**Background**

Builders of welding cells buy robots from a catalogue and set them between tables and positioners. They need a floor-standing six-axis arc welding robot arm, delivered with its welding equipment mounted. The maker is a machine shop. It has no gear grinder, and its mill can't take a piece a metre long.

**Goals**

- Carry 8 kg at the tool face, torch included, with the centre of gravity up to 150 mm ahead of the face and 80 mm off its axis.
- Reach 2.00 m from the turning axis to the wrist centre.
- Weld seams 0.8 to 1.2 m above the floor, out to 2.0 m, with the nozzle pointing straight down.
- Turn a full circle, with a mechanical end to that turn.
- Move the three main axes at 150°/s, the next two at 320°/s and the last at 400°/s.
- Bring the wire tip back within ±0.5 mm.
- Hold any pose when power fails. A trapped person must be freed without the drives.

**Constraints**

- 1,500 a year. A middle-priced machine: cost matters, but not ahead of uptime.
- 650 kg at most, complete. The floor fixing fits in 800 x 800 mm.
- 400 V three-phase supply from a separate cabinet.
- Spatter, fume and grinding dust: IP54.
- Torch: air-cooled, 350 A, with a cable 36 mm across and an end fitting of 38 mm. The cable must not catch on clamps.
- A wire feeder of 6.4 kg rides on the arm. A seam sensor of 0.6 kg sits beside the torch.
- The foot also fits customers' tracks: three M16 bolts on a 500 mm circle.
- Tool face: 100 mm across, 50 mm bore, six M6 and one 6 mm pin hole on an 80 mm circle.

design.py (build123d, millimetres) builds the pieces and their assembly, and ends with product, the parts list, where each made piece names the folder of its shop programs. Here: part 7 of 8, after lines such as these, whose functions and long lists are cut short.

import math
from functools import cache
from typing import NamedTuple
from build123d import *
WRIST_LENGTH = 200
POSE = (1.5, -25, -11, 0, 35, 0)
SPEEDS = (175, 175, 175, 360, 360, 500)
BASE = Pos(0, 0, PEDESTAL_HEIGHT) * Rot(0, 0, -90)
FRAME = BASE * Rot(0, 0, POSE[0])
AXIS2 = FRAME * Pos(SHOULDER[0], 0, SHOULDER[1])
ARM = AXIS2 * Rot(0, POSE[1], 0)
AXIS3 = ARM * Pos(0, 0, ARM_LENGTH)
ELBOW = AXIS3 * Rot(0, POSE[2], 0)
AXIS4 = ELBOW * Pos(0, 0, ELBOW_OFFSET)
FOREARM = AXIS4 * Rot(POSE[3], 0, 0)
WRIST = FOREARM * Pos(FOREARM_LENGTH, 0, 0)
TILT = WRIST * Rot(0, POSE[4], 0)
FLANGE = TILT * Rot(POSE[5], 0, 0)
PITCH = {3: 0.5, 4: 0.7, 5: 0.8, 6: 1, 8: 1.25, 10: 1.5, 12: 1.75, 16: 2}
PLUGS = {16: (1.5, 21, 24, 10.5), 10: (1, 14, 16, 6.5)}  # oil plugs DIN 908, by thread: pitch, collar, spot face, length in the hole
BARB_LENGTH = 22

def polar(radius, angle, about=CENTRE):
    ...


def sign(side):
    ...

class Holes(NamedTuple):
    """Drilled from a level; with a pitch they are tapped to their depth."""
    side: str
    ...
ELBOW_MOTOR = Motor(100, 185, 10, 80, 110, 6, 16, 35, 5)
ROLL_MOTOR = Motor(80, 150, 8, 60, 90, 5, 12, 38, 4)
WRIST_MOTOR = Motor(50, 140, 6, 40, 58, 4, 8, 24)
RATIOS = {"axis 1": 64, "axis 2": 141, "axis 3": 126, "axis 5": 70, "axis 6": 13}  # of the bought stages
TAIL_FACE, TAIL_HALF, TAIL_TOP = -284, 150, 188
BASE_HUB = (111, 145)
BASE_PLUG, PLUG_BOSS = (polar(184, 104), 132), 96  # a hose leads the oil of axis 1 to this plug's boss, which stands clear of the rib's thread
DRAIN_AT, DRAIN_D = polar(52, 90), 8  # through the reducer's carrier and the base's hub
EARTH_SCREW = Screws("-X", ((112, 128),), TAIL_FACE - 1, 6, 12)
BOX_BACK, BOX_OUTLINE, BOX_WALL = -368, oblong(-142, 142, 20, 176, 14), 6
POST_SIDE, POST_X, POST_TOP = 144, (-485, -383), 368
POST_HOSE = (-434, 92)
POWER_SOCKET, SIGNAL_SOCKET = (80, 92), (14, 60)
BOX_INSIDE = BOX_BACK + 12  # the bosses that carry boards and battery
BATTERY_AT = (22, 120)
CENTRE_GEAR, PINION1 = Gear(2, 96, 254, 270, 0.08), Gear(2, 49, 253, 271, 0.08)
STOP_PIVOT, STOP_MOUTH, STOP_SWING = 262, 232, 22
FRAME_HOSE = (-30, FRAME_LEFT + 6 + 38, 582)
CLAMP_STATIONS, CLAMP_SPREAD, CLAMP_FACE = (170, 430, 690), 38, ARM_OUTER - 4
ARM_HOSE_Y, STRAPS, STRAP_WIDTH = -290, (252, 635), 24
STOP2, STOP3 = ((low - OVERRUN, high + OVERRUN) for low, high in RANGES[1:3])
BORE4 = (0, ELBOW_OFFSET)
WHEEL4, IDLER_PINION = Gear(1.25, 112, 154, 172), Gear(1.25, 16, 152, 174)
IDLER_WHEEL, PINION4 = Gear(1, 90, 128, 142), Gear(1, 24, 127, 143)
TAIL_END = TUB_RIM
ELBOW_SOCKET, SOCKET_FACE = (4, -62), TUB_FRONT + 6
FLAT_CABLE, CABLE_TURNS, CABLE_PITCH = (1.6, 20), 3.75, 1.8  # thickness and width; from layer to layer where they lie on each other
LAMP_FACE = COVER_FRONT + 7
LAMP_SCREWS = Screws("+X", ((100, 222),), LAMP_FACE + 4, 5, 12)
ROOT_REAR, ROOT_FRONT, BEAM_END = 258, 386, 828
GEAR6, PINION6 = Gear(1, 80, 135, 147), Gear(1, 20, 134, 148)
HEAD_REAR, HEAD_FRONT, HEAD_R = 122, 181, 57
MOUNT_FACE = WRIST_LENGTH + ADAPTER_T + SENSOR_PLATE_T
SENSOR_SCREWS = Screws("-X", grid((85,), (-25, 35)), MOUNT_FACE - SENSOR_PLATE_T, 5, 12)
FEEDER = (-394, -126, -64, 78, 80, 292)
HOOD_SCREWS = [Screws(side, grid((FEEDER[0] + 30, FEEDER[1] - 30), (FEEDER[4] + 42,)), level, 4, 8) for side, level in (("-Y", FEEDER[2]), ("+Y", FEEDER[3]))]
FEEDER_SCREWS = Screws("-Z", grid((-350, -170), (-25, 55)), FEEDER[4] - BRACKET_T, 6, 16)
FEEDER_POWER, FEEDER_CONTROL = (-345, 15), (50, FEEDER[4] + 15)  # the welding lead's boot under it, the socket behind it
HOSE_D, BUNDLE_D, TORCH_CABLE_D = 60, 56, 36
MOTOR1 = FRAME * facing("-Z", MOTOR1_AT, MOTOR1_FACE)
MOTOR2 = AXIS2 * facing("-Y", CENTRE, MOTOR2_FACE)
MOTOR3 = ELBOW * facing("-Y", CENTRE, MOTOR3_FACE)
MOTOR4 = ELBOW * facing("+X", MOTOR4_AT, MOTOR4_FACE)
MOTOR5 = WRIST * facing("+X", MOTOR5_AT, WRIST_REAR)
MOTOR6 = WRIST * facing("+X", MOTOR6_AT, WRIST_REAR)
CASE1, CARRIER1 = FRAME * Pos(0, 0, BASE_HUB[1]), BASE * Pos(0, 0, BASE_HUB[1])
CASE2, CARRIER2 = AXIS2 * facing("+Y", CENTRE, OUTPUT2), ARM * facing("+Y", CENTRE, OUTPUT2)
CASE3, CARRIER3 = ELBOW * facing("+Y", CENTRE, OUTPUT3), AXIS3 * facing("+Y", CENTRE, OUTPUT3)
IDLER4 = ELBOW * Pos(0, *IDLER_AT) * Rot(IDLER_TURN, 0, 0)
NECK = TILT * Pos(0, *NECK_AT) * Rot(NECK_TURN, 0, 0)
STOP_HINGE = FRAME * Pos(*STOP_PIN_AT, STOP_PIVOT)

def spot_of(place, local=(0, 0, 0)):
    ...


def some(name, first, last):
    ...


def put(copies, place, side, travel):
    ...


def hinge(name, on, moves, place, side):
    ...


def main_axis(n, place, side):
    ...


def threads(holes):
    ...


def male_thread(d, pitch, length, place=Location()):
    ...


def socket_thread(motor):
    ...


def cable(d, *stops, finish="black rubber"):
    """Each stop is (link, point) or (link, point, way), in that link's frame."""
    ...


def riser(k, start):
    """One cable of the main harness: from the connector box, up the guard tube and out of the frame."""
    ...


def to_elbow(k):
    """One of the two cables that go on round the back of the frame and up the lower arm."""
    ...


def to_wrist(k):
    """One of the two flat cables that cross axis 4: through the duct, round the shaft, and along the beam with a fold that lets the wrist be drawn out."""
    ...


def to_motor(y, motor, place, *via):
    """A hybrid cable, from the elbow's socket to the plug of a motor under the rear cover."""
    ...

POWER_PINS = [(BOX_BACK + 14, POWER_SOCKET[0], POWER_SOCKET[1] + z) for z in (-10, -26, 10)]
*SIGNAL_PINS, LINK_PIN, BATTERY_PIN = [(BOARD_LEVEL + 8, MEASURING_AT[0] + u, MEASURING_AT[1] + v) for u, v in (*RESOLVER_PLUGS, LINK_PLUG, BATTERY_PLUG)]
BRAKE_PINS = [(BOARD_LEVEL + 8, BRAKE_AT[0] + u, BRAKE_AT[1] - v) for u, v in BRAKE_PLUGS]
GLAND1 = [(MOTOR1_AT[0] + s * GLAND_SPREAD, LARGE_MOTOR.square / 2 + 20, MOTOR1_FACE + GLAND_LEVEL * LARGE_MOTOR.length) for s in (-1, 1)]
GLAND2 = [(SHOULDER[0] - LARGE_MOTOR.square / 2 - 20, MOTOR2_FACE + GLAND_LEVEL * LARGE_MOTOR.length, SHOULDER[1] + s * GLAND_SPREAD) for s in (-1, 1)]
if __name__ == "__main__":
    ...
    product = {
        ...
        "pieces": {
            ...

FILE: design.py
            "Elbow socket": {"bought": "heavy-duty connector size 10, modular, 20 poles for 500 V 16 A and 25 for 50 V 4 A, with its side-entry hood", "material": "aluminium", "finish": "black plastic", "grams": 190},
            "Elbow plug": {"bought": "heavy-duty connector size 10, modular, 20 poles for 500 V 16 A and 25 for 50 V 4 A, with its side-entry hood", "material": "aluminium", "finish": "black paint", "grams": 260},
            "Foam strip": {"bought": "self-adhesive closed-cell foam strip 6 x 3, 370 long", "material": "foam", "finish": "black rubber", "grams": 1},
            "Screw M6x30": {"bought": "ISO4762 M6x30"},
            "Signal lamp": {"bought": "signal lamp 28 mm, LED, 24 V 0.5 W, on an angle foot", "material": "PC", "finish": "#e8e0d0 plastic", "grams": 70},
            "Screw M5x12": {"bought": "ISO4762 M5x12"},
            "Sealing cap 40": {"bought": "rubber-coated sealing cap 40 x 7", "material": "rubber", "finish": "#d9d2c3 paint", "grams": 9},
            "Lifting eye": {"bought": "swivel lifting eye M8 x 13, for 300 kg from any side", "material": "steel", "finish": "#a8323a paint", "grams": 70, "threads": male_thread(8, PITCH[8], 13)},
            "Crossed roller bearing 50 outer ring": {"bought": "crossed roller bearing 50 x 80 x 13, split outer ring, 20.9 kN", "material": "bearing steel", "finish": "ground steel", "grams": 160},
            "Crossed roller bearing 50 inner ring": {"bought": "crossed roller bearing 50 x 80 x 13, split outer ring, 20.9 kN", "material": "bearing steel", "finish": "ground steel", "grams": 120},
            "Screw M4x16": {"bought": "ISO4762 M4x16"},
            "Lip seal 70x85x7": {"bought": "rotary shaft seal 70 x 85 x 7, type A, nbr", "material": "rubber", "finish": "black rubber", "grams": 34},
            "Axis 5 hypoid ring": {"bought": "hypoid reducer gear set, 70 to 1, 46 N m, ring 84, offset 26, hardened and lapped", "material": "steel", "finish": "ground steel", "grams": 330},
            "Axis 5 hypoid pinion": {"bought": "hypoid reducer gear set, 70 to 1, 46 N m, ring 84, offset 26, hardened and lapped", "material": "steel", "finish": "ground steel", "grams": 135},
            "Axis 6 hypoid ring": {"bought": "hypoid reducer gear set, 13 to 1, 12 N m, ring 84, offset 26, hardened and lapped", "material": "steel", "finish": "ground steel", "grams": 300},
            "Axis 6 hypoid pinion": {"bought": "hypoid reducer gear set, 13 to 1, 12 N m, ring 84, offset 26, hardened and lapped", "material": "steel", "finish": "ground steel", "grams": 135},
            "Mitre gear": {"bought": "mitre gear, module 1.5, 18 teeth, bore 10, 6 N m, hardened steel", "material": "steel", "finish": "ground steel", "grams": 24},
            "Spring pin 3x16": {"bought": "coiled spring pin ISO 8748, heavy, 3 x 16", "material": "spring steel", "finish": "blackened steel", "grams": 0.7},
            "Shim ring 10x16": {"bought": "shim ring 10 x 16 x 1, steel, DIN 988", "material": "steel", "finish": "steel", "grams": 1.0},
            "Shim ring 20x28": {"bought": "shim ring 20 x 28 x 1, steel, DIN 988", "material": "steel", "finish": "steel", "grams": 2.4},
            "Shim ring 28x40": {"bought": "shim ring 28 x 40 x 1, steel, DIN 988", "material": "steel", "finish": "steel", "grams": 5.0},
            "Shim ring 50x62": {"bought": "shim ring 50 x 62 x 1, steel, DIN 988", "material": "steel", "finish": "steel", "grams": 8.3},
            "Preload shim": {"bought": "shim ring 28 x 40 x 2, steel, DIN 988", "material": "steel", "finish": "steel", "grams": 10.1},
            "Key 3x3x16": {"bought": "parallel key DIN6885 A 3 x 3 x 16, steel C45", "material": "steel C45", "finish": "steel", "grams": 1.1},
            "Bearing 30203 cup": {"bought": "taper roller bearing 30203, 17 x 40 x 13.25, 19 kN", "material": "bearing steel", "finish": "ground steel", "grams": 25},
            "Bearing 30203 cone": {"bought": "taper roller bearing 30203, 17 x 40 x 13.25, 19 kN", "material": "bearing steel", "finish": "ground steel", "grams": 50},
            "Bearing 6901 outer ring": {"bought": "BEARING 6901"},
            "Bearing 6901 inner ring": {"bought": "BEARING 6901"},
            "O-ring 36x2": {"bought": "O-ring 36 x 2, NBR 70, stretched onto 36.8", "material": "rubber NBR", "finish": "black rubber", "grams": 0.5},
            "O-ring 85x2": {"bought": "O-ring 85 x 2, NBR 70, stretched onto 86.8", "material": "rubber NBR", "finish": "black rubber", "grams": 1.1},
            "O-ring 87x2": {"bought": "O-ring 87 x 2, NBR 70, stretched onto 88.8", "material": "rubber NBR", "finish": "black rubber", "grams": 1.1},
            "Oil plug M10": {"bought": "screw plug DIN908 M10x1, steel, hexagon socket 5, with sealing ring", "material": "mild steel S235", "finish": "#d9d2c3 paint", "grams": 7, "threads": male_thread(10, PLUGS[10][0], PLUGS[10][3])},
            "Dowel 6x35": {"bought": "ISO2338 6x35"},
            "Wrist motor stator": {"bought": "AC servo motor 50 square, 400 V 300 W, 0.95 N m at 3000 rpm, 4500 rpm at most, with key, shaft seal, resolver and 24 V brake of 1.3 N m", "material": "aluminium", "finish": "black paint", "grams": 900, "threads": socket_thread(WRIST_MOTOR)},
            "Wrist motor rotor": {"bought": "AC servo motor 50 square, 400 V 300 W, 0.95 N m at 3000 rpm, 4500 rpm at most, with key, shaft seal, resolver and 24 V brake of 1.3 N m", "material": "steel", "finish": "ground steel", "grams": 230},
            "Wrist motor brake": {"bought": "AC servo motor 50 square, 400 V 300 W, 0.95 N m at 3000 rpm, 4500 rpm at most, with key, shaft seal, resolver and 24 V brake of 1.3 N m", "material": "steel", "finish": "blackened steel", "grams": 170},
            "Wrist motor resolver": {"bought": "AC servo motor 50 square, 400 V 300 W, 0.95 N m at 3000 rpm, 4500 rpm at most, with key, shaft seal, resolver and 24 V brake of 1.3 N m", "material": "steel", "finish": "copper", "grams": 40},

            "Screw M6x25": {"bought": "ISO4762 M6x25"},
            "Dowel 4x12": {"bought": "ISO2338 4x12"},
            "Diamond pin 4x12": {"bought": "diamond locating pin, hardened and ground, shank 4 p6 x 6, head 3.97 x 6", "material": "steel", "finish": "ground steel", "grams": 1},
            "Sealing cap 32": {"bought": "rubber-coated sealing cap 32 x 7", "material": "rubber", "finish": "#d9d2c3 paint", "grams": 6},
            "Set screw M5x16": {"bought": "ISO4026 M5x16"},
            "O-ring 30x2": {"bought": "ORING 30x2", "material": "rubber NBR"},
            "Screw M5x45": {"bought": "ISO4762 M5x45"},
            "Lip seal 55x68x7": {"bought": "rotary shaft seal 55 x 68 x 7, type A, nbr", "material": "rubber", "finish": "black rubber", "grams": 27},
            "Crossed roller bearing 60 outer ring": {"bought": "crossed roller bearing 60 x 90 x 13, split outer ring, 24.3 kN", "material": "bearing steel", "finish": "ground steel", "grams": 160},
            "Crossed roller bearing 60 inner ring": {"bought": "crossed roller bearing 60 x 90 x 13, split outer ring, 24.3 kN", "material": "bearing steel", "finish": "ground steel", "grams": 120},
            "Screw M4x60": {"bought": "ISO4762 M4x60"},
            "Sensor body": {"bought": "laser seam sensor, 24 V 6 W", "material": "aluminium", "finish": "grey paint", "grams": 450, "threads": threads(Holes("-X", SENSOR_SCREWS.spots, MOUNT_FACE, 5, 10, PITCH[5]))},
            "Sensor cover": {"bought": "laser seam sensor, 24 V 6 W", "material": "aluminium", "finish": "#a8323a paint", "grams": 120},
            "Torch body": {"bought": "through-arm MIG torch, air-cooled, 350 A, with collision mount", "material": "aluminium", "finish": "black plastic", "grams": 1300},
            "Torch neck": {"bought": "through-arm MIG torch, air-cooled, 350 A, with collision mount", "material": "brass", "finish": "#c9a98f paint", "grams": 600},
            "Torch nozzle": {"bought": "through-arm MIG torch, air-cooled, 350 A, with collision mount", "material": "copper", "finish": "nickel", "grams": 110},
            "Screw M5x25": {"bought": "ISO4762 M5x25"},
            "Feeder drive": {"bought": "four-roll wire feeder, 40 V 160 W, with gas valve", "material": "aluminium", "finish": "black paint", "grams": 4300, "threads": threads(Holes("-Z", FEEDER_SCREWS.spots, FEEDER[4], 6, 15, PITCH[6])) + [t for s in HOOD_SCREWS for t in threads(Holes(s.side, s.spots, s.level - sign(s.side) * 1.5, 4, 8.5, PITCH[4]))]},
            "Feeder hood": {"bought": "four-roll wire feeder, 40 V 160 W, with gas valve", "material": "steel", "finish": "#9b1c2c paint", "grams": 1400},
            "Feed roll": {"bought": "four-roll wire feeder, 40 V 160 W, with gas valve", "material": "steel", "finish": "ground steel", "grams": 170},
            "Screw M4x8": {"bought": "ISO4762 M4x8"},
            "Arm clamp": {"bought": "polyamide hose clamp, 56 with two cable ways and steel screw sleeves", "material": "PA6", "finish": "black plastic", "grams": 150},
            "Screw M8x90": {"bought": "ISO4762 M8x90"},
            "Frame clamp": {"bought": "polyamide system clamp for corrugated hose 60, with steel screw sleeves", "material": "PA6", "finish": "black plastic", "grams": 130},
            "Screw M8x75": {"bought": "ISO4762 M8x75"},
            "Lock nut M8": {"bought": "ISO7040 M8"},
            "Post clamp": {"bought": "polyamide flange fitting for corrugated hose 60, with steel screw sleeves", "material": "PA6", "finish": "black plastic", "grams": 80},
            "Lock nut M6": {"bought": "ISO7040 M6"},
        },
        "bodies": {
            "base": ["Pedestal floor-1", "Pedestal side-1", "Pedestal side-2", "Pedestal front-1", "Pedestal front-2", *some("Pedestal gusset", 1, 8), "Pedestal top-1",
                "Guide sleeve-1", "Guide sleeve-2", "Reducer 1 carrier-1", "Reducer 1 main bearing-1", "Reducer 1 main bearing-2", "Reducer 1 disc-1", "Reducer 1 disc-2",
                *some("Reducer 1 crank", 1, 3), "O-ring 59x2-1", "Base-1", "Hose barb-1", "Hose barb-2", "O-ring 10x2-1", "Diamond pin 6x20-1", *some("Screw M12x50", 1, 12),
                "Guard tube-1", *some("Screw M5x16", 7, 10), "Base floor-1", *some("Screw M4x10", 1, 6), *some("Washer M16", 1, 3), *some("Screw M16x65", 1, 3),
                "Drain plug-1", *some("Set screw M8x10", 1, 10), "Earth terminal-1", "Screw M6x12-4", "Sealing cord-1", "Connector box-1", "Power socket-1",
                *some("Screw M4x12", 1, 4), "Signal socket-1", *some("Screw M3x10", 1, 4), *some("Standoff M3x10", 1, 8), "Measuring board-1", "Brake board-1",
                *some("Brake button", 1, 6), *some("Screw M3x6", 1, 8), "Battery-1", "Screw M3x6-9", "Screw M3x6-10", *some("Screw M6x80", 1, 4), "Power plug-1",
                "Base lid-1", "Screw M8x16-1", "Screw M8x16-2", "Hose post-1", "Post clamp-1", *some("Screw M6x20", 10, 13), *some("Lock nut M6", 1, 4), "Screw M6x16-13",
                "Screw M6x16-14", "Lock nut M6-5", "Lock nut M6-6", "Screw M8x16-5", "Screw M8x16-6"],
            "frame": ["Frame-1", "Lip seal 60x80x8-1", "Reducer 1 case-1", "O-ring 192x2-1", "Bearing 61820 outer ring-1", *some("Screw M10x35", 1, 18),
                "Pull dowel 12x75-1", "Set screw M16x16-1", "Slot plug-1", "Stop collar-1", "Screw M6x12-1", "Screw M6x12-2", "Screw M6x12-3", "Screw M8x12-1",
                "Large motor stator-1", "Large motor brake-1", "Large motor resolver-1", "O-ring 105x2-1", *some("Screw M8x30", 1, 4), "Reducer 2 case-1",
                "O-ring 200x2-1", *some("Screw M8x70", 1, 20), "Large motor stator-2", "Large motor brake-2", "Large motor resolver-2", "O-ring 105x2-2",
                *some("Screw M8x25", 1, 4), *some("Oil plug", 1, 3), "Magnet plug-1", "Magnet plug-2", "Level plug-1", "Outlet plate-1", *some("Screw M6x20", 1, 4), "Cable entry-1",
                *some("Screw M5x16", 11, 16), "Service cap-1", "Screw M6x20-5", "Hose bracket-1", "Frame clamp-1", "Screw M8x75-1", "Screw M8x75-2", "Lock nut M8-1",
                "Lock nut M8-2", "Screw M8x16-3", "Screw M8x16-4"],
            "lower arm": ["Reducer 2 carrier-1", "Reducer 2 main bearing-1", "Reducer 2 main bearing-2", "Reducer 2 disc-1", "Reducer 2 disc-2",
                *some("Reducer 2 crank", 1, 3), "O-ring 140x2-1", "Lower arm-1", *some("Screw M10x35", 19, 36), "Window cover-1", "Window cover-2", "Damper-1",
                "Screw M6x16-1", "Damper-2", "Screw M6x16-2", "Stop damper-1", "Stop damper-2", "Screw M5x12-1", "Screw M5x12-2", "Diamond pin 6x20-2", "Diamond pin 6x20-3",
                "Reducer 3 carrier-1", "Reducer 3 main bearing-1", "Reducer 3 main bearing-2", "Reducer 3 disc-1", "Reducer 3 disc-2", *some("Reducer 3 crank", 1, 3),
                "O-ring 80x2-1", *some("Screw M8x30", 5, 18), "Screw M6x12-5", "Screw M6x12-6", "Arm clamp-1", "Arm clamp-2", *some("Screw M8x90", 1, 4)],
            "elbow": ["Elbow housing-1", "Elbow stop damper-1", "Elbow stop damper-2", "Screw M5x12-3", "Screw M5x12-4", "Idler bush-1", "Reducer 3 case-1", "O-ring 128x2-1",
                "O-ring 14x2-1", "O-ring 14x2-2", "End washer M6-1", "End washer M6-2", "Screw M6x12-7", "Screw M6x12-8", "O-ring 95x2-1",
                *some("Screw M6x40", 1, 16), "Elbow motor stator-1", "Elbow motor brake-1", "Elbow motor resolver-1", "Motor plug-1", "O-ring 75x2-1",
                *some("Screw M6x20", 6, 9), "Bearing 6001 outer ring-1", "Roll motor stator-1", "Roll motor brake-1", "Roll motor resolver-1", "Motor plug-2",
                "O-ring 56x2-1", *some("Screw M5x20", 1, 4), "Lip seal 60x75x8-1", "Dowel 6x20-4", "Diamond pin 6x20-4", "Gear cover-1", "Idler bush-2",
                "Bearing 6001 outer ring-2", "Bearing 71816 outer ring-1", "Axis 4 spacer-1", "Bearing 71816 outer ring-2", "Axis 4 seal ring-1",
                *some("Screw M5x20", 5, 9), "Lip seal 85x100x9-1", "Cable bush-1", "Cable liner-1", *some("Screw M3x10", 5, 8), "Felt ring-1",
                *some("Screw M6x35", 1, 11), "Duct lid-1", *some("Screw M4x10", 7, 10), "Screw M8x12-2", *some("Oil plug", 4, 8),
                "Elbow socket-1", *some("Screw M4x12", 6, 9), "Foam strip-1", "Rear cover-1", *some("Screw M6x30", 1, 6), "Elbow plug-1", "Signal lamp-1",
                "Screw M5x12-5", "Lifting eye-1", "Feeder bracket-1", *some("Screw M8x20", 2, 4), "Feeder drive-1", "Feeder hood-1", *some("Feed roll", 1, 4), "Screw M4x8-1",
                "Screw M4x8-2", "Screw M4x8-3", "Screw M4x8-4", *some("Screw M6x16", 9, 12)],
            "forearm": ["Bearing 71816 inner ring-1", "Bearing 71816 inner ring-2", "Axis 4 shaft-1", "Cable tie-1", "Dowel 6x20-6", "Axis 4 wheel-1",
                "Axis 4 inner spacer-1", "Dowel 5x16-1", "Dowel 5x16-2",
                *some("Screw M5x30", 2, 11), "Forearm-1", "Forearm back plate-1", *some("Screw M5x12", 6, 9), "Root bracket-1", "Screw M5x12-10", "Screw M5x12-11",
                "Sealing cap 40-1", "Lifting eye-2", *some("Screw M8x30", 19, 26), "Dowel 6x20-7", "Diamond pin 6x20-5", "Wrist housing-1", "Crossed roller bearing 50 outer ring-1",
                "O-ring 85x2-1", "Axis 5 seal ring-1", *some("Screw M4x16", 1, 8), "Lip seal 70x85x7-1", "Wrist motor stator-1", "Wrist motor brake-1",
                "Wrist motor resolver-1", "Motor plug-3", "O-ring 36x2-1", "Preload shim-1", "Shim ring 28x40-1", "Bearing 30203 cup-1", "Bearing 30203 cup-2",
                *some("Screw M4x16", 9, 12), "Wrist motor stator-2", "Wrist motor brake-2", "Wrist motor resolver-2", "Motor plug-4", "O-ring 36x2-2", "Preload shim-2",
                "Shim ring 28x40-2", "Bearing 30203 cup-3", "Bearing 30203 cup-4", *some("Screw M4x16", 13, 16), "Wrist cap-1", "O-ring 87x2-1",
                *some("Screw M4x10", 11, 16), "Oil plug M10-1", "Oil plug M10-2", "Wrist guard-1", "Screw M5x20-10", "Screw M5x20-11", *some("Screw M6x25", 1, 4),
                "Screw M6x30-7", "Screw M6x30-8"],
            "tilt housing": ["Crossed roller bearing 50 inner ring-1", "Axis 5 spindle-1", "Shim ring 20x28-1", "Shim ring 20x28-2", "Bearing 6001 outer ring-3",
                "Bearing 6001 outer ring-4", "Diamond pin 4x12-1", "Dowel 4x12-3", "Shim ring 50x62-1", "Shim ring 50x62-2", "Axis 5 hypoid ring-1", *some("Screw M5x12", 12, 19),
                "O-ring 36x2-3", "Tilt housing-1", "Shim ring 20x28-3", "Bearing 6001 outer ring-5", "Shim ring 20x28-4", "Neck bush-1", "Bearing 6901 outer ring-1",
                "Dowel 4x12-4", "Diamond pin 4x12-2", "Sealing cap 32-1", *some("Screw M5x45", 1, 6), "Flange housing-1", "Lip seal 55x68x7-1", "Oil plug M10-3",
                "Axis 6 seal ring-1", "O-ring 85x2-2", "Lip seal 70x85x7-2", "Crossed roller bearing 60 outer ring-1", *some("Screw M4x60", 1, 6),
                *some("Screw M6x35", 12, 15), "O-ring 30x2-1", "Set screw M5x16-1", "Set screw M5x16-2"],
            "tool flange": ["Tool flange-1", "Crossed roller bearing 60 inner ring-1", "Axis 6 gear-1", "Dowel 6x35-1", "Torch adapter-1", *some("Screw M6x16", 3, 8),
                "Sensor plate-1", "Sensor body-1", "Sensor cover-1", "Screw M5x12-20", "Screw M5x12-21", "Torch body-1", "Torch neck-1", "Torch nozzle-1",
                *some("Screw M5x25", 1, 4)],
            "centre gear": ["Reducer 1 input sleeve-1", "Centre gear-1", "Bearing 61820 inner ring-1", *some("Screw M5x16", 1, 6)],
            "stop pin": ["Stop pin-1"],
            "rotor 1": ["Large motor rotor-1", "Motor 1 pinion-1", "End washer M8-1", "Screw M8x20-1"],
            "rotor 2": ["Large motor rotor-2", "Reducer 2 input gear-1", "Screw M8x45-1"],
            "rotor 3": ["Elbow motor rotor-1", "Reducer 3 input gear-1", "Screw M5x30-1"],
            "idler": ["Idler shaft-1", "Idler wheel-1", "Bearing 6001 inner ring-1", "Bearing 6001 inner ring-2"],
            "rotor 4": ["Roll motor rotor-1", "Motor 4 pinion-1", "End washer M4-1", "Screw M4x12-5"],
            "cross shaft": ["Bearing 6001 inner ring-3", "Bearing 6001 inner ring-4", "Cross shaft-1", "Mitre gear-1", "Spring pin 3x16-1", "Shim ring 10x16-1",
                "Key 3x3x16-1", "Axis 6 hypoid ring-1", "End washer M4-2", "Screw M4x12-10"],
            "rotor 5": ["Wrist motor rotor-1", "Axis 5 hypoid pinion-1", "Bearing 30203 cone-1", "Bearing 30203 cone-2"],
            "rotor 6": ["Wrist motor rotor-2", "Axis 6 hypoid pinion-1", "Bearing 30203 cone-3", "Bearing 30203 cone-4"],
            "neck shaft": ["Bearing 6001 inner ring-5", "Bearing 6901 inner ring-1", "Neck shaft-1", "Mitre gear-2", "Spring pin 3x16-2", "Axis 6 pinion-1",
                "Spring pin 3x16-3"],
        },
        # The pedestal has MAG fillet welds; its top is bored and tapped after them. Bearings, seals, dowels and spring pins are drawn at their nominal size: their grip is in the fit
        # (shafts k5, bores H7 to N7, dowels m6) or in the part as sold.
        # A diamond pin is pressed in with its two lands square to the line to its pilot or round dowel.
        # No bearing is pressed through its balls: where one ring of a small bearing is pressed, the other slides home and is held by retaining compound.
        # All screws get thread locker, and all machined joints that have no O-ring or cord get flange sealant; neither is drawn
        "joins": [
            ["Pedestal side-1", "Pedestal floor-1", "weld"], ["Pedestal side-2", "Pedestal floor-1", "weld"], ["Pedestal front-1", "Pedestal floor-1", "weld"],
            ["Pedestal front-2", "Pedestal floor-1", "weld"], ["Pedestal gusset-1", "Pedestal floor-1", "weld"], ["Pedestal gusset-2", "Pedestal floor-1", "weld"],
            ["Pedestal gusset-3", "Pedestal floor-1", "weld"], ["Pedestal gusset-4", "Pedestal floor-1", "weld"], ["Pedestal gusset-5", "Pedestal floor-1", "weld"],
            ["Pedestal gusset-6", "Pedestal floor-1", "weld"], ["Pedestal gusset-7", "Pedestal floor-1", "weld"], ["Pedestal gusset-8", "Pedestal floor-1", "weld"],
            ["Pedestal side-1", "Pedestal front-1", "weld"], ["Pedestal side-1", "Pedestal front-2", "weld"], ["Pedestal side-2", "Pedestal front-1", "weld"],
            ["Pedestal side-2", "Pedestal front-2", "weld"], ["Pedestal top-1", "Pedestal side-1", "weld"], ["Pedestal top-1", "Pedestal side-2", "weld"],
            ["Pedestal top-1", "Pedestal front-1", "weld"], ["Pedestal top-1", "Pedestal front-2", "weld"], ["Pedestal gusset-1", "Pedestal front-1", "weld"],
            ["Pedestal gusset-2", "Pedestal front-1", "weld"], ["Pedestal gusset-3", "Pedestal front-2", "weld"], ["Pedestal gusset-4", "Pedestal front-2", "weld"],
            ["Pedestal gusset-5", "Pedestal side-1", "weld"], ["Pedestal gusset-6", "Pedestal side-1", "weld"], ["Pedestal gusset-7", "Pedestal side-2", "weld"],
            ["Pedestal gusset-8", "Pedestal side-2", "weld"], ["Guide sleeve-1", "Pedestal top-1", "press"], ["Guide sleeve-2", "Pedestal top-1", "press"],
            ["Lip seal 60x80x8-1", "Frame-1", "press"], ["Bearing 61820 inner ring-1", "Centre gear-1", "press"], ["Bearing 61820 outer ring-1", "Frame-1", "glue"],
            ["Diamond pin 6x20-1", "Base-1", "press"], ["Diamond pin 6x20-2", "Lower arm-1", "press"], ["Diamond pin 6x20-3", "Lower arm-1", "press"],
            ["Pull dowel 12x75-1", "Frame-1", "press"], ["Slot plug-1", "Frame-1", "press"], ["Brake button-1", "Brake board-1", "solder"],
            ["Brake button-2", "Brake board-1", "solder"], ["Brake button-3", "Brake board-1", "solder"], ["Brake button-4", "Brake board-1", "solder"],
            ["Brake button-5", "Brake board-1", "solder"], ["Brake button-6", "Brake board-1", "solder"], ["Window cover-1", "Lower arm-1", "snap"],
            ["Window cover-2", "Lower arm-1", "snap"], ["Idler wheel-1", "Idler shaft-1", "press"], ["Bearing 6001 inner ring-1", "Idler shaft-1", "press"],
            ["Bearing 6001 outer ring-1", "Idler bush-1", "glue"], ["Lip seal 60x75x8-1", "Elbow housing-1", "press"],
            ["Dowel 6x20-4", "Elbow housing-1", "press"], ["Diamond pin 6x20-4", "Elbow housing-1", "press"], ["Bearing 6001 inner ring-2", "Idler shaft-1", "glue"],
            ["Dowel 5x16-1", "Axis 4 shaft-1", "press"], ["Dowel 5x16-2", "Axis 4 shaft-1", "press"],
            ["Bearing 6001 outer ring-2", "Idler bush-2", "glue"], ["Bearing 71816 outer ring-1", "Gear cover-1", "glue"],
            ["Bearing 71816 outer ring-2", "Gear cover-1", "glue"], ["Lip seal 85x100x9-1", "Axis 4 seal ring-1", "press"],
            ["Cable bush-1", "Axis 4 seal ring-1", "glue"], ["Cable tie-1", "Axis 4 shaft-1", "tie"], ["Dowel 6x20-6", "Axis 4 shaft-1", "press"],
            ["Felt ring-1", "Axis 4 seal ring-1", "glue"], ["Bearing 71816 inner ring-1", "Axis 4 shaft-1", "press"],
            ["Bearing 71816 inner ring-2", "Axis 4 shaft-1", "press"], ["Foam strip-1", "Elbow housing-1", "glue"], ["Sealing cap 40-1", "Forearm-1", "press"],
            ["Dowel 6x20-7", "Forearm-1", "press"], ["Diamond pin 6x20-5", "Forearm-1", "press"], ["Crossed roller bearing 50 outer ring-1", "Wrist housing-1", "press"],
            ["Lip seal 70x85x7-1", "Axis 5 seal ring-1", "press"], ["Crossed roller bearing 50 inner ring-1", "Axis 5 spindle-1", "press"],
            ["Bearing 6001 outer ring-3", "Axis 5 spindle-1", "glue"], ["Bearing 6001 outer ring-4", "Axis 5 spindle-1", "glue"],
            ["Bearing 6001 inner ring-3", "Cross shaft-1", "press"], ["Bearing 6001 inner ring-4", "Cross shaft-1", "press"],
            ["Diamond pin 4x12-1", "Axis 5 spindle-1", "press"], ["Dowel 4x12-3", "Axis 5 spindle-1", "press"],
            ["Spring pin 3x16-1", "Cross shaft-1", "press"], ["Spring pin 3x16-1", "Mitre gear-1", "press"], ["Bearing 30203 cone-1", "Axis 5 hypoid pinion-1", "press"],
            ["Bearing 30203 cup-1", "Wrist housing-1", "press"], ["Bearing 30203 cone-2", "Axis 5 hypoid pinion-1", "press"],
            ["Bearing 30203 cup-2", "Wrist housing-1", "press"], ["Bearing 30203 cone-3", "Axis 6 hypoid pinion-1", "press"],
            ["Bearing 30203 cup-3", "Wrist housing-1", "press"], ["Bearing 30203 cone-4", "Axis 6 hypoid pinion-1", "press"],
            ["Bearing 30203 cup-4", "Wrist housing-1", "press"], ["Bearing 6001 outer ring-5", "Tilt housing-1", "glue"],
            ["Bearing 6901 outer ring-1", "Neck bush-1", "glue"], ["Bearing 6001 inner ring-5", "Neck shaft-1", "press"],
            ["Bearing 6901 inner ring-1", "Neck shaft-1", "press"], ["Spring pin 3x16-2", "Neck shaft-1", "press"], ["Spring pin 3x16-2", "Mitre gear-2", "press"],
            ["Spring pin 3x16-3", "Neck shaft-1", "press"], ["Spring pin 3x16-3", "Axis 6 pinion-1", "press"], ["Dowel 4x12-4", "Tilt housing-1", "press"],
            ["Diamond pin 4x12-2", "Tilt housing-1", "press"], ["Sealing cap 32-1", "Tilt housing-1", "press"], ["Lip seal 55x68x7-1", "Flange housing-1", "press"],
            ["Lip seal 70x85x7-2", "Axis 6 seal ring-1", "press"], ["Crossed roller bearing 60 outer ring-1", "Flange housing-1", "press"],
            ["Crossed roller bearing 60 inner ring-1", "Tool flange-1", "press"], ["Axis 6 gear-1", "Tool flange-1", "press"], ["Dowel 6x35-1", "Tool flange-1", "press"],
            ["Feed roll-1", "Feeder drive-1", "press"], ["Feed roll-2", "Feeder drive-1", "press"], ["Feed roll-3", "Feeder drive-1", "press"],
            ["Feed roll-4", "Feeder drive-1", "press"]],
        "joints": [
            main_axis(1, FRAME, "+Z"), main_axis(2, ARM, "+Y"), main_axis(3, ELBOW, "+Y"), main_axis(4, FOREARM, "+X"), main_axis(5, TILT, "+Y"), main_axis(6, FLANGE, "+X"),
            hinge("centre gear", "frame", "centre gear", FRAME, "+Z"), hinge("rotor 1", "frame", "rotor 1", MOTOR1, "-Z"), hinge("rotor 2", "frame", "rotor 2", MOTOR2, "-Z"),
            hinge("rotor 3", "elbow", "rotor 3", MOTOR3, "-Z"), hinge("idler", "elbow", "idler", IDLER4, "+X"), hinge("rotor 4", "elbow", "rotor 4", MOTOR4, "+Z"),
            hinge("rotor 5", "forearm", "rotor 5", MOTOR5, "+Z"), hinge("neck shaft", "tilt housing", "neck shaft", NECK, "+X"),
            hinge("cross shaft", "tilt housing", "cross shaft", TILT, "+Y"), hinge("rotor 6", "forearm", "rotor 6", MOTOR6, "+Z"),
            {**hinge("stop pin", "frame", "stop pin", STOP_HINGE, "+X"), "range": [-STOP_SWING, STOP_SWING], "holds_by": "load"}],
        "stops": [{"joint": "stop pin", "at": end * STOP_SWING, "between": ["Stop pin-1", "Frame-1"]} for end in (-1, 1)] + [
            {"joint": "axis 2", "at": STOP2[0] - POSE[1], "between": ["Stop damper-1", "Frame-1"]}, {"joint": "axis 2", "at": STOP2[1] - POSE[1], "between": ["Stop damper-2", "Frame-1"]},
            {"joint": "axis 3", "at": STOP3[0] - POSE[2], "between": ["Elbow stop damper-1", "Lower arm-1"]}, {"joint": "axis 3", "at": STOP3[1] - POSE[2], "between": ["Elbow stop damper-2", "Lower arm-1"]}],
        "followers": [{"joint": "stop pin", "between": ["Stop pin-1", "Base-1"], "pushed": True}],
        "couples": [
            {"follows": "centre gear", "drive": "axis 1", "ratio": RATIOS["axis 1"], "between": ["Reducer 1 input sleeve-1", "Reducer 1 crank-1"], "unit": True},
            {"follows": "rotor 1", "drive": "centre gear", "ratio": -CENTRE_GEAR.teeth / PINION1.teeth, "between": ["Motor 1 pinion-1", "Centre gear-1"]},
            {"follows": "rotor 2", "drive": "axis 2", "ratio": RATIOS["axis 2"], "between": ["Reducer 2 input gear-1", "Reducer 2 crank-1"], "unit": True},
            {"follows": "rotor 3", "drive": "axis 3", "ratio": RATIOS["axis 3"], "between": ["Reducer 3 input gear-1", "Reducer 3 crank-1"], "unit": True},
            {"follows": "idler", "drive": "axis 4", "ratio": -WHEEL4.teeth / IDLER_PINION.teeth, "between": ["Idler shaft-1", "Axis 4 wheel-1"]},
            {"follows": "rotor 4", "drive": "idler", "ratio": -IDLER_WHEEL.teeth / PINION4.teeth, "between": ["Motor 4 pinion-1", "Idler wheel-1"]},
            {"follows": "rotor 5", "drive": "axis 5", "ratio": RATIOS["axis 5"], "between": ["Axis 5 hypoid pinion-1", "Axis 5 hypoid ring-1"], "unit": True},
            {"follows": "neck shaft", "drive": "axis 6", "ratio": -GEAR6.teeth / PINION6.teeth, "between": ["Axis 6 pinion-1", "Axis 6 gear-1"]},
            {"follows": "cross shaft", "drive": "neck shaft", "ratio": -1, "between": ["Mitre gear-1", "Mitre gear-2"]},
            {"follows": "rotor 6", "drive": "cross shaft", "ratio": RATIOS["axis 6"], "between": ["Axis 6 hypoid pinion-1", "Axis 6 hypoid ring-1"], "unit": True}],
        # Motor torque x ratio x efficiency (0.85 cycloidal, 0.95 spur and mitre, 0.7 hypoid), or what the gearing bears where that is less:
        # the reducers on axes 1 and 3, the mitre pair and the cross shaft's bearings on axis 6. The controller holds the drives to the peaks.
        "drives": [
            {"joint": "axis 1", "by": ["Large motor stator-1", "Large motor rotor-1"], "rated": 1170, "peak": 2400, "speed": SPEEDS[0], "brake": True},
            {"joint": "axis 2", "by": ["Large motor stator-2", "Large motor rotor-2"], "rated": 1400, "peak": 3600, "speed": SPEEDS[1], "brake": True},
            {"joint": "axis 3", "by": ["Elbow motor stator-1", "Elbow motor rotor-1"], "rated": 410, "peak": 1020, "speed": SPEEDS[2], "brake": True},
            {"joint": "axis 4", "by": ["Roll motor stator-1", "Roll motor rotor-1"], "rated": 56, "peak": 150, "speed": SPEEDS[3], "brake": True},
            {"joint": "axis 5", "by": ["Wrist motor stator-1", "Wrist motor rotor-1"], "rated": 46, "peak": 110, "speed": SPEEDS[4], "brake": True},
            {"joint": "axis 6", "by": ["Wrist motor stator-2", "Wrist motor rotor-2"], "rated": 20, "peak": 40, "speed": SPEEDS[5], "brake": True, "with": "axis 5"}],
        "tools": [{"on": "Tool flange-1", "at": spot_of(FLANGE, (WRIST_LENGTH, 0, 0)), "payload_kg": 8}],
        # Supply, all from the controller's cabinet, which fuses each rail, and whose two-channel stop circuit cuts the drives and the brakes' release voltage:
        #   drives, 3 x 400 V: power socket to motors 1 and 2 (8 A, 24 A peak; two contacts to a phase, 4 x 1.5 mm2), and by the 14 mm cable to the elbow's socket,
        #     from there by hybrid cables to motor 3 (4 A, 12 A peak) and motor 4 (2.5 A), and by two flat cables of 12 cores across axis 4 to motors 5 and 6 (1.2 A each)
        #   earth: power socket to a screw of its own in the base, and by a core of each motor's cable to the link that carries it
        #   brakes, 24 V 3 A: the release voltage comes through both contactors to the brake board, and goes on by a pair in each motor's power cable;
        #     the board has no switch but its six buttons, each of which moves one brake over to a separate 24 V hand supply; a suppressor on each coil lets it close fast
        #   signals, 24 V 0.3 A: signal socket to the measuring board, which excites the six resolvers with 4 V and reads all of them 16,000 times a second;
        #     on its 3.6 V battery it goes on exciting them in pulses, and counts the turns
        #   lamp, 24 V 20 mA: from the elbow's socket; feeder, 40 V 4 A, sensor, 24 V, gas and 350 A of welding current: in the hose and the sleeve
        # The free-hanging wire conduit, which ends on the feeder's inlet, belongs to the wire drum and is left out
        "cables": [
            cable(11, *riser(0, POWER_PINS[0]), ("frame", (-62, 160, 445)), ("frame", (-140, 140, 540)), ("frame", GLAND1[0], "-Y")),  # motor 1, power and brake
            cable(8, *riser(1, SIGNAL_PINS[0]), ("frame", (-45, 150, 452)), ("frame", (-112, 132, 538)), ("frame", GLAND1[1], "-Y")),  # resolver 1
            cable(11, *riser(2, POWER_PINS[1]), ("frame", (2, 190, 412)), ("frame", GLAND2[0], "+X")),  # motor 2, power and brake
            cable(8, *riser(3, SIGNAL_PINS[1]), ("frame", (-10, 185, 392)), ("frame", (0, 232, 440)), ("frame", GLAND2[1], "+X")),  # resolver 2
            cable(14, *riser(4, POWER_PINS[2]), *to_elbow(0)),  # motors and brakes 3 to 6
            cable(11, *riser(5, SIGNAL_PINS[2]), *to_elbow(1)),  # resolvers 3 to 6, lamp
            cable(6, ("base", (BOX_BACK + 14, *SIGNAL_SOCKET), "+X"), ("base", (-312, -10, 66), "-Y"), ("base", LINK_PIN, "-X")),  # measuring board
            cable(6, ("base", (BOX_BACK + 14, POWER_SOCKET[0], POWER_SOCKET[1] + 28), "+X"), ("base", (-305, 30, 130), "-Y"), ("base", BRAKE_PINS[0], "-X")),  # brake board
            cable(7, ("base", BRAKE_PINS[1], "+X"), ("base", (-296, -20, 112), "+Y"), ("base", (-312, 62, 112)), ("base", (BOX_BACK + 14, POWER_SOCKET[0] + 9, POWER_SOCKET[1] + 22), "-X")),  # the six brakes' pairs, which leave the motor cables behind the socket
            cable(4, ("base", (BOX_BACK + 14, POWER_SOCKET[0] - 10, POWER_SOCKET[1] + 36), "+X"), ("base", (TAIL_FACE - 22, 52, 146)),
                  ("base", (TAIL_FACE - 2.8, EARTH_SCREW.spots[0][0] - 26.5, EARTH_SCREW.spots[0][1]), "+Y"), finish="green plastic"),  # earth, 6 mm2
            *[cable(1.6, ("base", (BOX_INSIDE + 20, BATTERY_AT[0] + s, BATTERY_AT[1]), "+X"), ("base", (-320 + s, -4, 110), "-Y"), ("base", (BATTERY_PIN[0], BATTERY_PIN[1] + s, BATTERY_PIN[2]), "-X"), finish=finish)
              for s, finish in ((-1, "red plastic"), (1, "black plastic"))],  # battery
            to_motor(0, ELBOW_MOTOR, MOTOR3, ((30, -4, -68),), ((-30, -18, -60),), ((-66, -4, -20),)),  # motor 3, power, brake and resolver
            to_motor(22, ROLL_MOTOR, MOTOR4, ((58, 30, -28), "+Z"), ((77, 50, 62), "+Z")),  # motor 4, power, brake and resolver
            *[cable(FLAT_CABLE[0], *to_wrist(k)) for k in (0, 1)],  # motors 5 and 6, power, brake and resolver
            cable(5, ("elbow", (LAMP_FACE + 22, LAMP_SCREWS.spots[0][0], LAMP_SCREWS.spots[0][1] + 46), "-Z"), ("elbow", (216, 122, 190)), ("elbow", (212, 150, 100)), ("elbow", (210, 125, -5)),
                  ("elbow", (200, ELBOW_SOCKET[0] + 36, ELBOW_SOCKET[1]), "-Y")),  # lamp
            cable(10, ("base", (*DRAIN_AT, BASE_HUB[0] - BARB_LENGTH), "-Z"), ("base", (*polar(118, 100), 26), "+Y"), ("base", (*BASE_PLUG[0], PLUG_BOSS - BARB_LENGTH), "+Z")),  # drain hose of axis 1
            cable(HOSE_D, ("base", (*POST_HOSE, POST_TOP), "+Z"), ("base", (*POST_HOSE, POST_TOP + 40), "+Z"), ("base", (-458, -5, 560)), ("base", (-435, -75, 720)), ("base", (-245, -65, 838)),
                  ("frame", (-80, 35, 795)), ("frame", (*FRAME_HOSE[:2], FRAME_HOSE[2] + 40), "-Z"), ("frame", (*FRAME_HOSE[:2], FRAME_HOSE[2] - 28), "-Z"), finish="black plastic"),  # corrugated hose
            cable(BUNDLE_D, ("frame", (*FRAME_HOSE[:2], FRAME_HOSE[2] - 28), "-Z"), ("frame", (-95, 122, 445)), ("frame", (-195, 112, 362)), ("frame", (-260, 15, 300)), ("frame", (-225, -112, 292)),
                  ("frame", (-95, -160, 288)), ("frame", (0, -215, 358)), ("lower arm", (-55, ARM_HOSE_Y + 12, 45)), ("lower arm", (0, ARM_HOSE_Y, CLAMP_STATIONS[0] - 20), "+Z"), ("lower arm", (0, ARM_HOSE_Y, CLAMP_STATIONS[2] + 20), "+Z"),
                  ("lower arm", (-5, -325, 925)), ("elbow", (25, -245, 175)), ("elbow", (30, -70, 222)), ("elbow", (28, 110, 215)), ("elbow", (18, 220, 140)), ("elbow", (-50, 217, -28)),
                  ("elbow", (-170, 150, -62)), ("elbow", (-300, 60, -30)), ("elbow", (*FEEDER_POWER, FEEDER[4] - 15), "+Z"), finish="black fabric"),  # sleeved welding bundle
            cable(12, ("elbow", (-200, 130, -58), "-X"), ("elbow", (-300, 125, -25)), ("elbow", (-345, 140, 55)), ("elbow", (-345, FEEDER[3] + 24, FEEDER[4] + 15), "-Y"), finish="#a8603c plastic"),  # gas hose, from the sleeve
            cable(14, ("elbow", (-200, 130, -58), "-X"), ("elbow", (-310, 90, -95)), ("elbow", (-420, 60, -50)), ("elbow", (-462, 50, 40)), ("elbow", (FEEDER[0] - 16, *FEEDER_CONTROL), "+X")),  # feeder's control cable
            cable(TORCH_CABLE_D, ("elbow", (FEEDER[1] + 8, *BORE4), "+X"), ("elbow", (TAIL_END, *BORE4), "+X"), ("forearm", (ROOT_FRONT + 10, 0, 0), "+X"), ("forearm", (660, -58, 42)), ("forearm", (820, -62, 30)),
                  ("tilt housing", (HEAD_REAR - 10, 0, 0), "+X"), ("tool flange", (MOUNT_FACE - 30, 0, 0), "+X")),  # torch cable: current, gas and wire
            cable(6, ("tool flange", (236, 85, 58), "+Z"), ("tool flange", (236, 50, 84)), ("tool flange", (245, 0, 76)), ("tool flange", (255, -8, 41), "-Z")),  # sensor lead
            *[cable(BUNDLE_D + 5, *[("lower arm", (0, ARM_HOSE_Y, along + end * STRAP_WIDTH / 2), "+Z") for end in (-1, 1)], finish="dark grey fabric") for along in STRAPS]],  # straps round the sleeve
        # The dowel holes of the axis-4 shaft are drilled and reamed through its own wheel; the two are marked and stay a pair.
        "tolerances": {"together": [["Axis 4 shaft", "Axis 4 wheel"]]},
        "mounted": ["Pedestal floor-1"],
        "stands": False,
        "show": [
            {"move": {"axis 1": -35, "axis 2": 45, "axis 3": 25, "axis 4": 20, "axis 5": 15, "axis 6": -60}, "seconds": 1.5},
            {"move": {"axis 1": 0, "axis 2": 36, "axis 3": 37, "axis 4": 0, "axis 5": 12, "axis 6": 0}, "seconds": 1.2, "steady": True},
            {"move": {"axis 1": 35, "axis 2": 45, "axis 3": 25, "axis 4": -20, "axis 5": 15, "axis 6": 60}, "seconds": 1.2, "steady": True},
            {"move": {"axis 1": 90, "axis 2": 10, "axis 3": 10, "axis 4": 100, "axis 5": -110, "axis 6": 360}, "seconds": 1.3},
            {"move": {"axis 1": 0, "axis 2": 0, "axis 3": 0, "axis 4": 0, "axis 5": 0, "axis 6": 0}, "seconds": 1.3}],
        "spec": {"grams": 570000, "volts": 400, "watts": 3400, "ip": 54},
        "order": [
            {"put": ["Pedestal floor-1"]},
            put(["Pedestal side-1", "Pedestal side-2"], BASE, "+Z", 30),
            put(["Pedestal front-1", "Pedestal front-2"], BASE, "+Z", 800),
            put(some("Pedestal gusset", 1, 8), BASE, "+Z", 800),
            put(["Pedestal top-1"], BASE, "+Z", 30),
            put(["Guide sleeve-1", "Guide sleeve-2"], BASE, "+Z", 20),

            {"group": "turret", "steps": [
                {"put": ["Frame-1"]},
                put(["Lip seal 60x80x8-1"], FRAME, "-Z", 120),
                {"group": "reducer 1", "steps": [
                    {"put": ["Reducer 1 case-1", "Reducer 1 carrier-1", "Reducer 1 main bearing-1", "Reducer 1 main bearing-2", "Reducer 1 disc-1", "Reducer 1 disc-2", *some("Reducer 1 crank", 1, 3), "Reducer 1 input sleeve-1"]},
                    put(["O-ring 192x2-1"], CASE1, "+Z", 60),
                    put(["O-ring 59x2-1"], CARRIER1, "-Z", 15),
                    {"group": "centre gear", "steps": [
                        {"put": ["Centre gear-1"]},
                        put(["Bearing 61820 outer ring-1", "Bearing 61820 inner ring-1"], FRAME, "+Z", 20)]},
                    put(["@centre gear"], FRAME, "+Z", 20),
                    put(some("Screw M5x16", 1, 6), FRAME, "+Z", 42)]},
                put(["@reducer 1"], FRAME, "-Z", 120),
                put(some("Screw M10x35", 1, 18), FRAME, "-Z", 37),
                put(["Stop pin-1"], FRAME, "-Z", 60),
                put(["Pull dowel 12x75-1"], FRAME, "+X", 100),
                put(["Set screw M16x16-1"], FRAME, "+X", 28),
                put(["Slot plug-1"], FRAME, "+X", 25),
                put(["Stop collar-1"], FRAME, "-Z", 90),
                put(["Screw M6x12-1", "Screw M6x12-2"], FRAME, "-Z", 18),
                put(["Screw M6x12-3"], FRAME, "+Y", 20),
                put(["Screw M8x12-1"], FRAME, "+Z", 14),
                {"group": "base", "steps": [
                    {"put": ["Base-1"]},
                    put(["Hose barb-1", "Hose barb-2"], BASE, "-Z", 12),
                    put(["O-ring 10x2-1"], BASE, "+Z", 10),
                    put(["Diamond pin 6x20-1"], BASE, "+Z", 15)]},
                put(["@base"], BASE, "-Z", 60),
                put(some("Screw M12x50", 1, 12), BASE, "-Z", 52),
                put(["Guard tube-1"], BASE, "-Z", 310),
                put(some("Screw M5x16", 7, 10), BASE, "-Z", 18),
                put(["Base floor-1"], BASE, "-Z", 20),
                put(some("Screw M4x10", 1, 6), BASE, "-Z", 12)]},
            put(["@turret"], BASE, "+Z", 60),
            put(some("Washer M16", 1, 3), BASE, "+Z", 110),
            put(some("Screw M16x65", 1, 3), BASE, "+Z", 170),
            put(["Drain plug-1"], BASE, "+Z", 16),
            put(some("Set screw M8x10", 1, 10), BASE, "+Z", 14),
            put(["Earth terminal-1"], BASE, "-X", 15),
            put(["Screw M6x12-4"], BASE, "-X", 14),
            put(["Sealing cord-1"], BASE, "-X", 10),
            {"group": "connector box", "steps": [
                {"put": ["Connector box-1"]},
                put(["Power socket-1"], BASE, "-X", 30),
                put(some("Screw M4x12", 1, 4), BASE, "-X", 14),
                put(["Signal socket-1"], BASE, "-X", 30),
                put(some("Screw M3x10", 1, 4), BASE, "-X", 12),
                put(some("Standoff M3x10", 1, 8), BASE, "+X", 80),
                put(["Measuring board-1"], BASE, "+X", 70),
                {"group": "brake board", "steps": [
                    {"put": ["Brake board-1"]},
                    put(some("Brake button", 1, 6), BASE, "-X", 10)]},
                put(["@brake board"], BASE, "+X", 90),
                put(some("Screw M3x6", 1, 8), BASE, "+X", 8),
                put(["Battery-1"], BASE, "+X", 80),
                put(["Screw M3x6-9", "Screw M3x6-10"], BASE, "+X", 8)]},
            put(["@connector box"], BASE, "-X", 40),
            put(some("Screw M6x80", 1, 4), BASE, "-X", 82),
            put(["Power plug-1"], BASE, "-X", 30),
            put(["Base lid-1"], BASE, "+Z", 20),
            put(["Screw M8x16-1", "Screw M8x16-2"], BASE, "+Z", 18),
            {"group": "motor 1", "steps": [
                {"put": ["Large motor stator-1", "Large motor rotor-1", "Large motor brake-1", "Large motor resolver-1"]},
                put(["O-ring 105x2-1"], MOTOR1, "+Z", 60),
                put(["Motor 1 pinion-1"], FRAME, "-Z", 60),
                put(["End washer M8-1"], FRAME, "-Z", 20),
                put(["Screw M8x20-1"], FRAME, "-Z", 22)]},
            put(["@motor 1"], FRAME, "+Z", 70),
            put(some("Screw M8x30", 1, 4), FRAME, "+Z", 32),
            {"group": "reducer 2", "steps": [
                {"put": ["Reducer 2 case-1", "Reducer 2 carrier-1", "Reducer 2 main bearing-1", "Reducer 2 main bearing-2", "Reducer 2 disc-1", "Reducer 2 disc-2", *some("Reducer 2 crank", 1, 3)]},
                put(["O-ring 200x2-1"], CASE2, "+Z", 60),
                put(["O-ring 140x2-1"], CARRIER2, "-Z", 15)]},
            put(["@reducer 2"], FRAME, "-Y", 40),
            put(some("Screw M8x70", 1, 20), AXIS2, "-Y", 72),
            {"group": "motor 2", "steps": [
                {"put": ["Large motor stator-2", "Large motor rotor-2", "Large motor brake-2", "Large motor resolver-2"]},
                put(["O-ring 105x2-2"], MOTOR2, "+Z", 60),
                put(["Reducer 2 input gear-1"], FRAME, "-Y", 60),
                put(["Screw M8x45-1"], AXIS2, "-Y", 47)]},
            put([*some("Oil plug", 1, 3), "Magnet plug-1"], FRAME, "+Y", 75),
            put(["@motor 2"], FRAME, "+Y", 150),
            put(some("Screw M8x25", 1, 4), FRAME, "+Y", 27),
            put(["Magnet plug-2", "Level plug-1"], FRAME, "+Y", 16),
            put(["Outlet plate-1"], FRAME, "+Y", 20),
            put(some("Screw M6x20", 1, 4), FRAME, "+Y", 22),
            put(["Cable entry-1"], FRAME, "+Y", 20),
            put(some("Screw M5x16", 11, 16), FRAME, "+Y", 18),
            put(["Service cap-1"], FRAME, "+Y", 20),
            put(["Screw M6x20-5"], FRAME, "+Y", 22),
            {"group": "lower arm", "steps": [
                {"put": ["Lower arm-1"]},
                put(["Diamond pin 6x20-2", "Diamond pin 6x20-3"], ARM, "+Y", 15),
                put(["Screw M6x12-5", "Screw M6x12-6"], ARM, "+Y", 20),
                put(["Stop damper-1"], ARM, "-X", 20),
                put(["Screw M5x12-1"], ARM, "-X", 52),
                put(["Stop damper-2"], ARM, "+X", 20),
                put(["Screw M5x12-2"], ARM, "+X", 52)]},
            put(["@lower arm"], ARM, "-Y", 80),
            put(some("Screw M10x35", 19, 36), ARM, "-Y", 80),
            put(["Window cover-1", "Window cover-2"], ARM, "+Y", 15),
            put(["Damper-1"], ARM, "+X", 20),
            put(["Screw M6x16-1"], ARM, "+X", 18),
            put(["Damper-2"], ARM, "-X", 20),
            put(["Screw M6x16-2"], ARM, "-X", 18),
            {"group": "elbow", "steps": [
                {"put": ["Elbow housing-1"]},
                put(["Elbow stop damper-1"], ELBOW, "-X", 20),
                put(["Screw M5x12-3"], ELBOW, "-X", 34),
                put(["Elbow stop damper-2"], ELBOW, "-Z", 20),
                put(["Screw M5x12-4"], ELBOW, "-Z", 34),
                put(["O-ring 14x2-1"], ELBOW, "+X", 45),
                put(["Idler bush-1"], ELBOW, "+X", 55),
                {"group": "reducer 3", "steps": [
                    {"put": ["Reducer 3 case-1", "Reducer 3 carrier-1", "Reducer 3 main bearing-1", "Reducer 3 main bearing-2", "Reducer 3 disc-1", "Reducer 3 disc-2", *some("Reducer 3 crank", 1, 3)]},
                    put(["O-ring 128x2-1"], CASE3, "+Z", 60),
                    put(["O-ring 80x2-1"], CARRIER3, "-Z", 15)]},
                put(["@reducer 3"], ELBOW, "-Y", 40),
                put(some("Screw M6x40", 1, 16), ELBOW, "-Y", 42),
                {"group": "motor 3", "steps": [
                    {"put": ["Elbow motor stator-1", "Elbow motor rotor-1", "Elbow motor brake-1", "Elbow motor resolver-1"]},
                    put(["O-ring 75x2-1"], MOTOR3, "+Z", 60),
                    put(["Reducer 3 input gear-1"], ELBOW, "-Y", 50),
                    put(["Screw M5x30-1"], ELBOW, "-Y", 32)]},
                put(["@motor 3"], ELBOW, "+Y", 240),
                put(some("Screw M6x20", 6, 9), ELBOW, "+Y", 22),
                {"group": "idler", "steps": [
                    {"put": ["Idler shaft-1"]},
                    put(["Idler wheel-1"], ELBOW, "-X", 50),
                    put(["Bearing 6001 outer ring-1", "Bearing 6001 inner ring-1"], ELBOW, "-X", 15)]},
                put(["@idler"], ELBOW, "+X", 50),
                put(["Lip seal 60x75x8-1"], ELBOW, "-X", 20),
                put(["Dowel 6x20-4", "Diamond pin 6x20-4"], ELBOW, "+X", 15),
                {"group": "gear cover", "steps": [
                    {"put": ["Gear cover-1"]},
                    put(["O-ring 14x2-2"], ELBOW, "-X", 48),
                    put(["Idler bush-2"], ELBOW, "-X", 60),
                    put(["Bearing 6001 outer ring-2", "Bearing 6001 inner ring-2"], ELBOW, "-X", 45),
                    put(["Bearing 71816 outer ring-1", "Bearing 71816 inner ring-1"], ELBOW, "+X", 70),
                    put(["Axis 4 spacer-1", "Axis 4 inner spacer-1"], ELBOW, "+X", 60),
                    put(["Bearing 71816 outer ring-2", "Bearing 71816 inner ring-2"], ELBOW, "+X", 30),
                    {"group": "seal ring 4", "steps": [
                        {"put": ["Axis 4 seal ring-1"]},
                        put(["O-ring 95x2-1"], ELBOW, "-X", 15)]},
                    put(["@seal ring 4"], ELBOW, "+X", 15),
                    put(some("Screw M5x20", 5, 9), AXIS4, "+X", 22),
                    put(["Lip seal 85x100x9-1"], AXIS4, "+X", 20),
                    put(["Cable bush-1"], ELBOW, "+X", 20),
                    put(["Felt ring-1"], ELBOW, "+X", 10),
                    put(["Cable liner-1"], ELBOW, "+X", 10),
                    put(some("Screw M3x10", 5, 8), ELBOW, "+X", 80),
                    {"group": "shaft 4", "steps": [
                        {"put": ["Axis 4 shaft-1"]},
                        put(["Dowel 5x16-1", "Dowel 5x16-2"], ELBOW, "-X", 15),
                        put(["Dowel 6x20-6"], ELBOW, "+X", 15)]},
                    put(["@shaft 4"], ELBOW, "+X", 280),
                    {"put": ["Cable tie-1"], "in_place": "tied"},
                    put(["Axis 4 wheel-1"], ELBOW, "-X", 150),
                    put(some("Screw M5x30", 2, 11), FOREARM, "-X", 32)]},
                put(["@gear cover"], ELBOW, "+X", 110),
                put(some("Screw M6x35", 1, 11), ELBOW, "+X", 37),
                put(["End washer M6-1"], ELBOW, "-X", 40),
                put(["Screw M6x12-7"], ELBOW, "-X", 45),
                put(["End washer M6-2"], ELBOW, "+X", 15),
                put(["Screw M6x12-8"], ELBOW, "+X", 14),
                {"group": "motor 4", "steps": [
                    {"put": ["Roll motor stator-1", "Roll motor rotor-1", "Roll motor brake-1", "Roll motor resolver-1"]},
                    put(["O-ring 56x2-1"], MOTOR4, "+Z", 60),
                    put(["Motor 4 pinion-1"], ELBOW, "+X", 45),
                    put(["End washer M4-1"], ELBOW, "+X", 15),
                    put(["Screw M4x12-5"], ELBOW, "+X", 14)]},
                put(["@motor 4"], ELBOW, "-X", 100),
                put(some("Screw M5x20", 1, 4), ELBOW, "-X", 22),
                put(["Duct lid-1"], ELBOW, "+X", 25),
                put(some("Screw M4x10", 7, 10), ELBOW, "+X", 12),
                put(["Screw M8x12-2"], ELBOW, "+X", 14),
                put(["Oil plug-4", "Oil plug-5"], ELBOW, "+Y", 16),
                put(some("Oil plug", 6, 8), ELBOW, "+X", 16),
                put(["Elbow socket-1"], ELBOW, "+X", 30),
                put(some("Screw M4x12", 6, 9), ELBOW, "+X", 14),
                put(["Motor plug-1"], MOTOR3, "+Z", 12),
                put(["Motor plug-2"], MOTOR4, "+Z", 12),
                put(["Foam strip-1"], ELBOW, "-X", 140),
                put(["Rear cover-1"], ELBOW, "-X", 170),
                put(some("Screw M6x30", 1, 6), ELBOW, "-X", 160)]},
            put(["@elbow"], ELBOW, "+Y", 40),
            put(some("Screw M8x30", 5, 18), AXIS3, "-Y", 80),
            put(["Elbow plug-1"], ELBOW, "+X", 30),
            put(["Signal lamp-1"], ELBOW, "+X", 20),
            put(["Screw M5x12-5"], ELBOW, "+X", 14),
            put(["Lifting eye-1"], ELBOW, "+Z", 16),
            {"group": "forearm", "steps": [
                {"put": ["Forearm-1"]},
                put(["Forearm back plate-1"], FOREARM, "-X", 15),
                put(["Root bracket-1"], FOREARM, "-X", 15),
                put([*some("Screw M5x12", 6, 9), "Screw M5x12-10", "Screw M5x12-11"], FOREARM, "-X", 14),
                put(["Sealing cap 40-1"], FOREARM, "-Z", 15),
                put(["Lifting eye-2"], FOREARM, "+Z", 16)]},
            put(["@forearm"], FOREARM, "+X", 130),
            put(some("Screw M8x30", 19, 26), FOREARM, "+X", 32),
            put(["Dowel 6x20-7", "Diamond pin 6x20-5"], FOREARM, "+X", 15),
            {"group": "wrist", "steps": [
                {"put": ["Wrist housing-1"]},
                put(["Crossed roller bearing 50 outer ring-1", "Crossed roller bearing 50 inner ring-1"], WRIST, "-Y", 50),
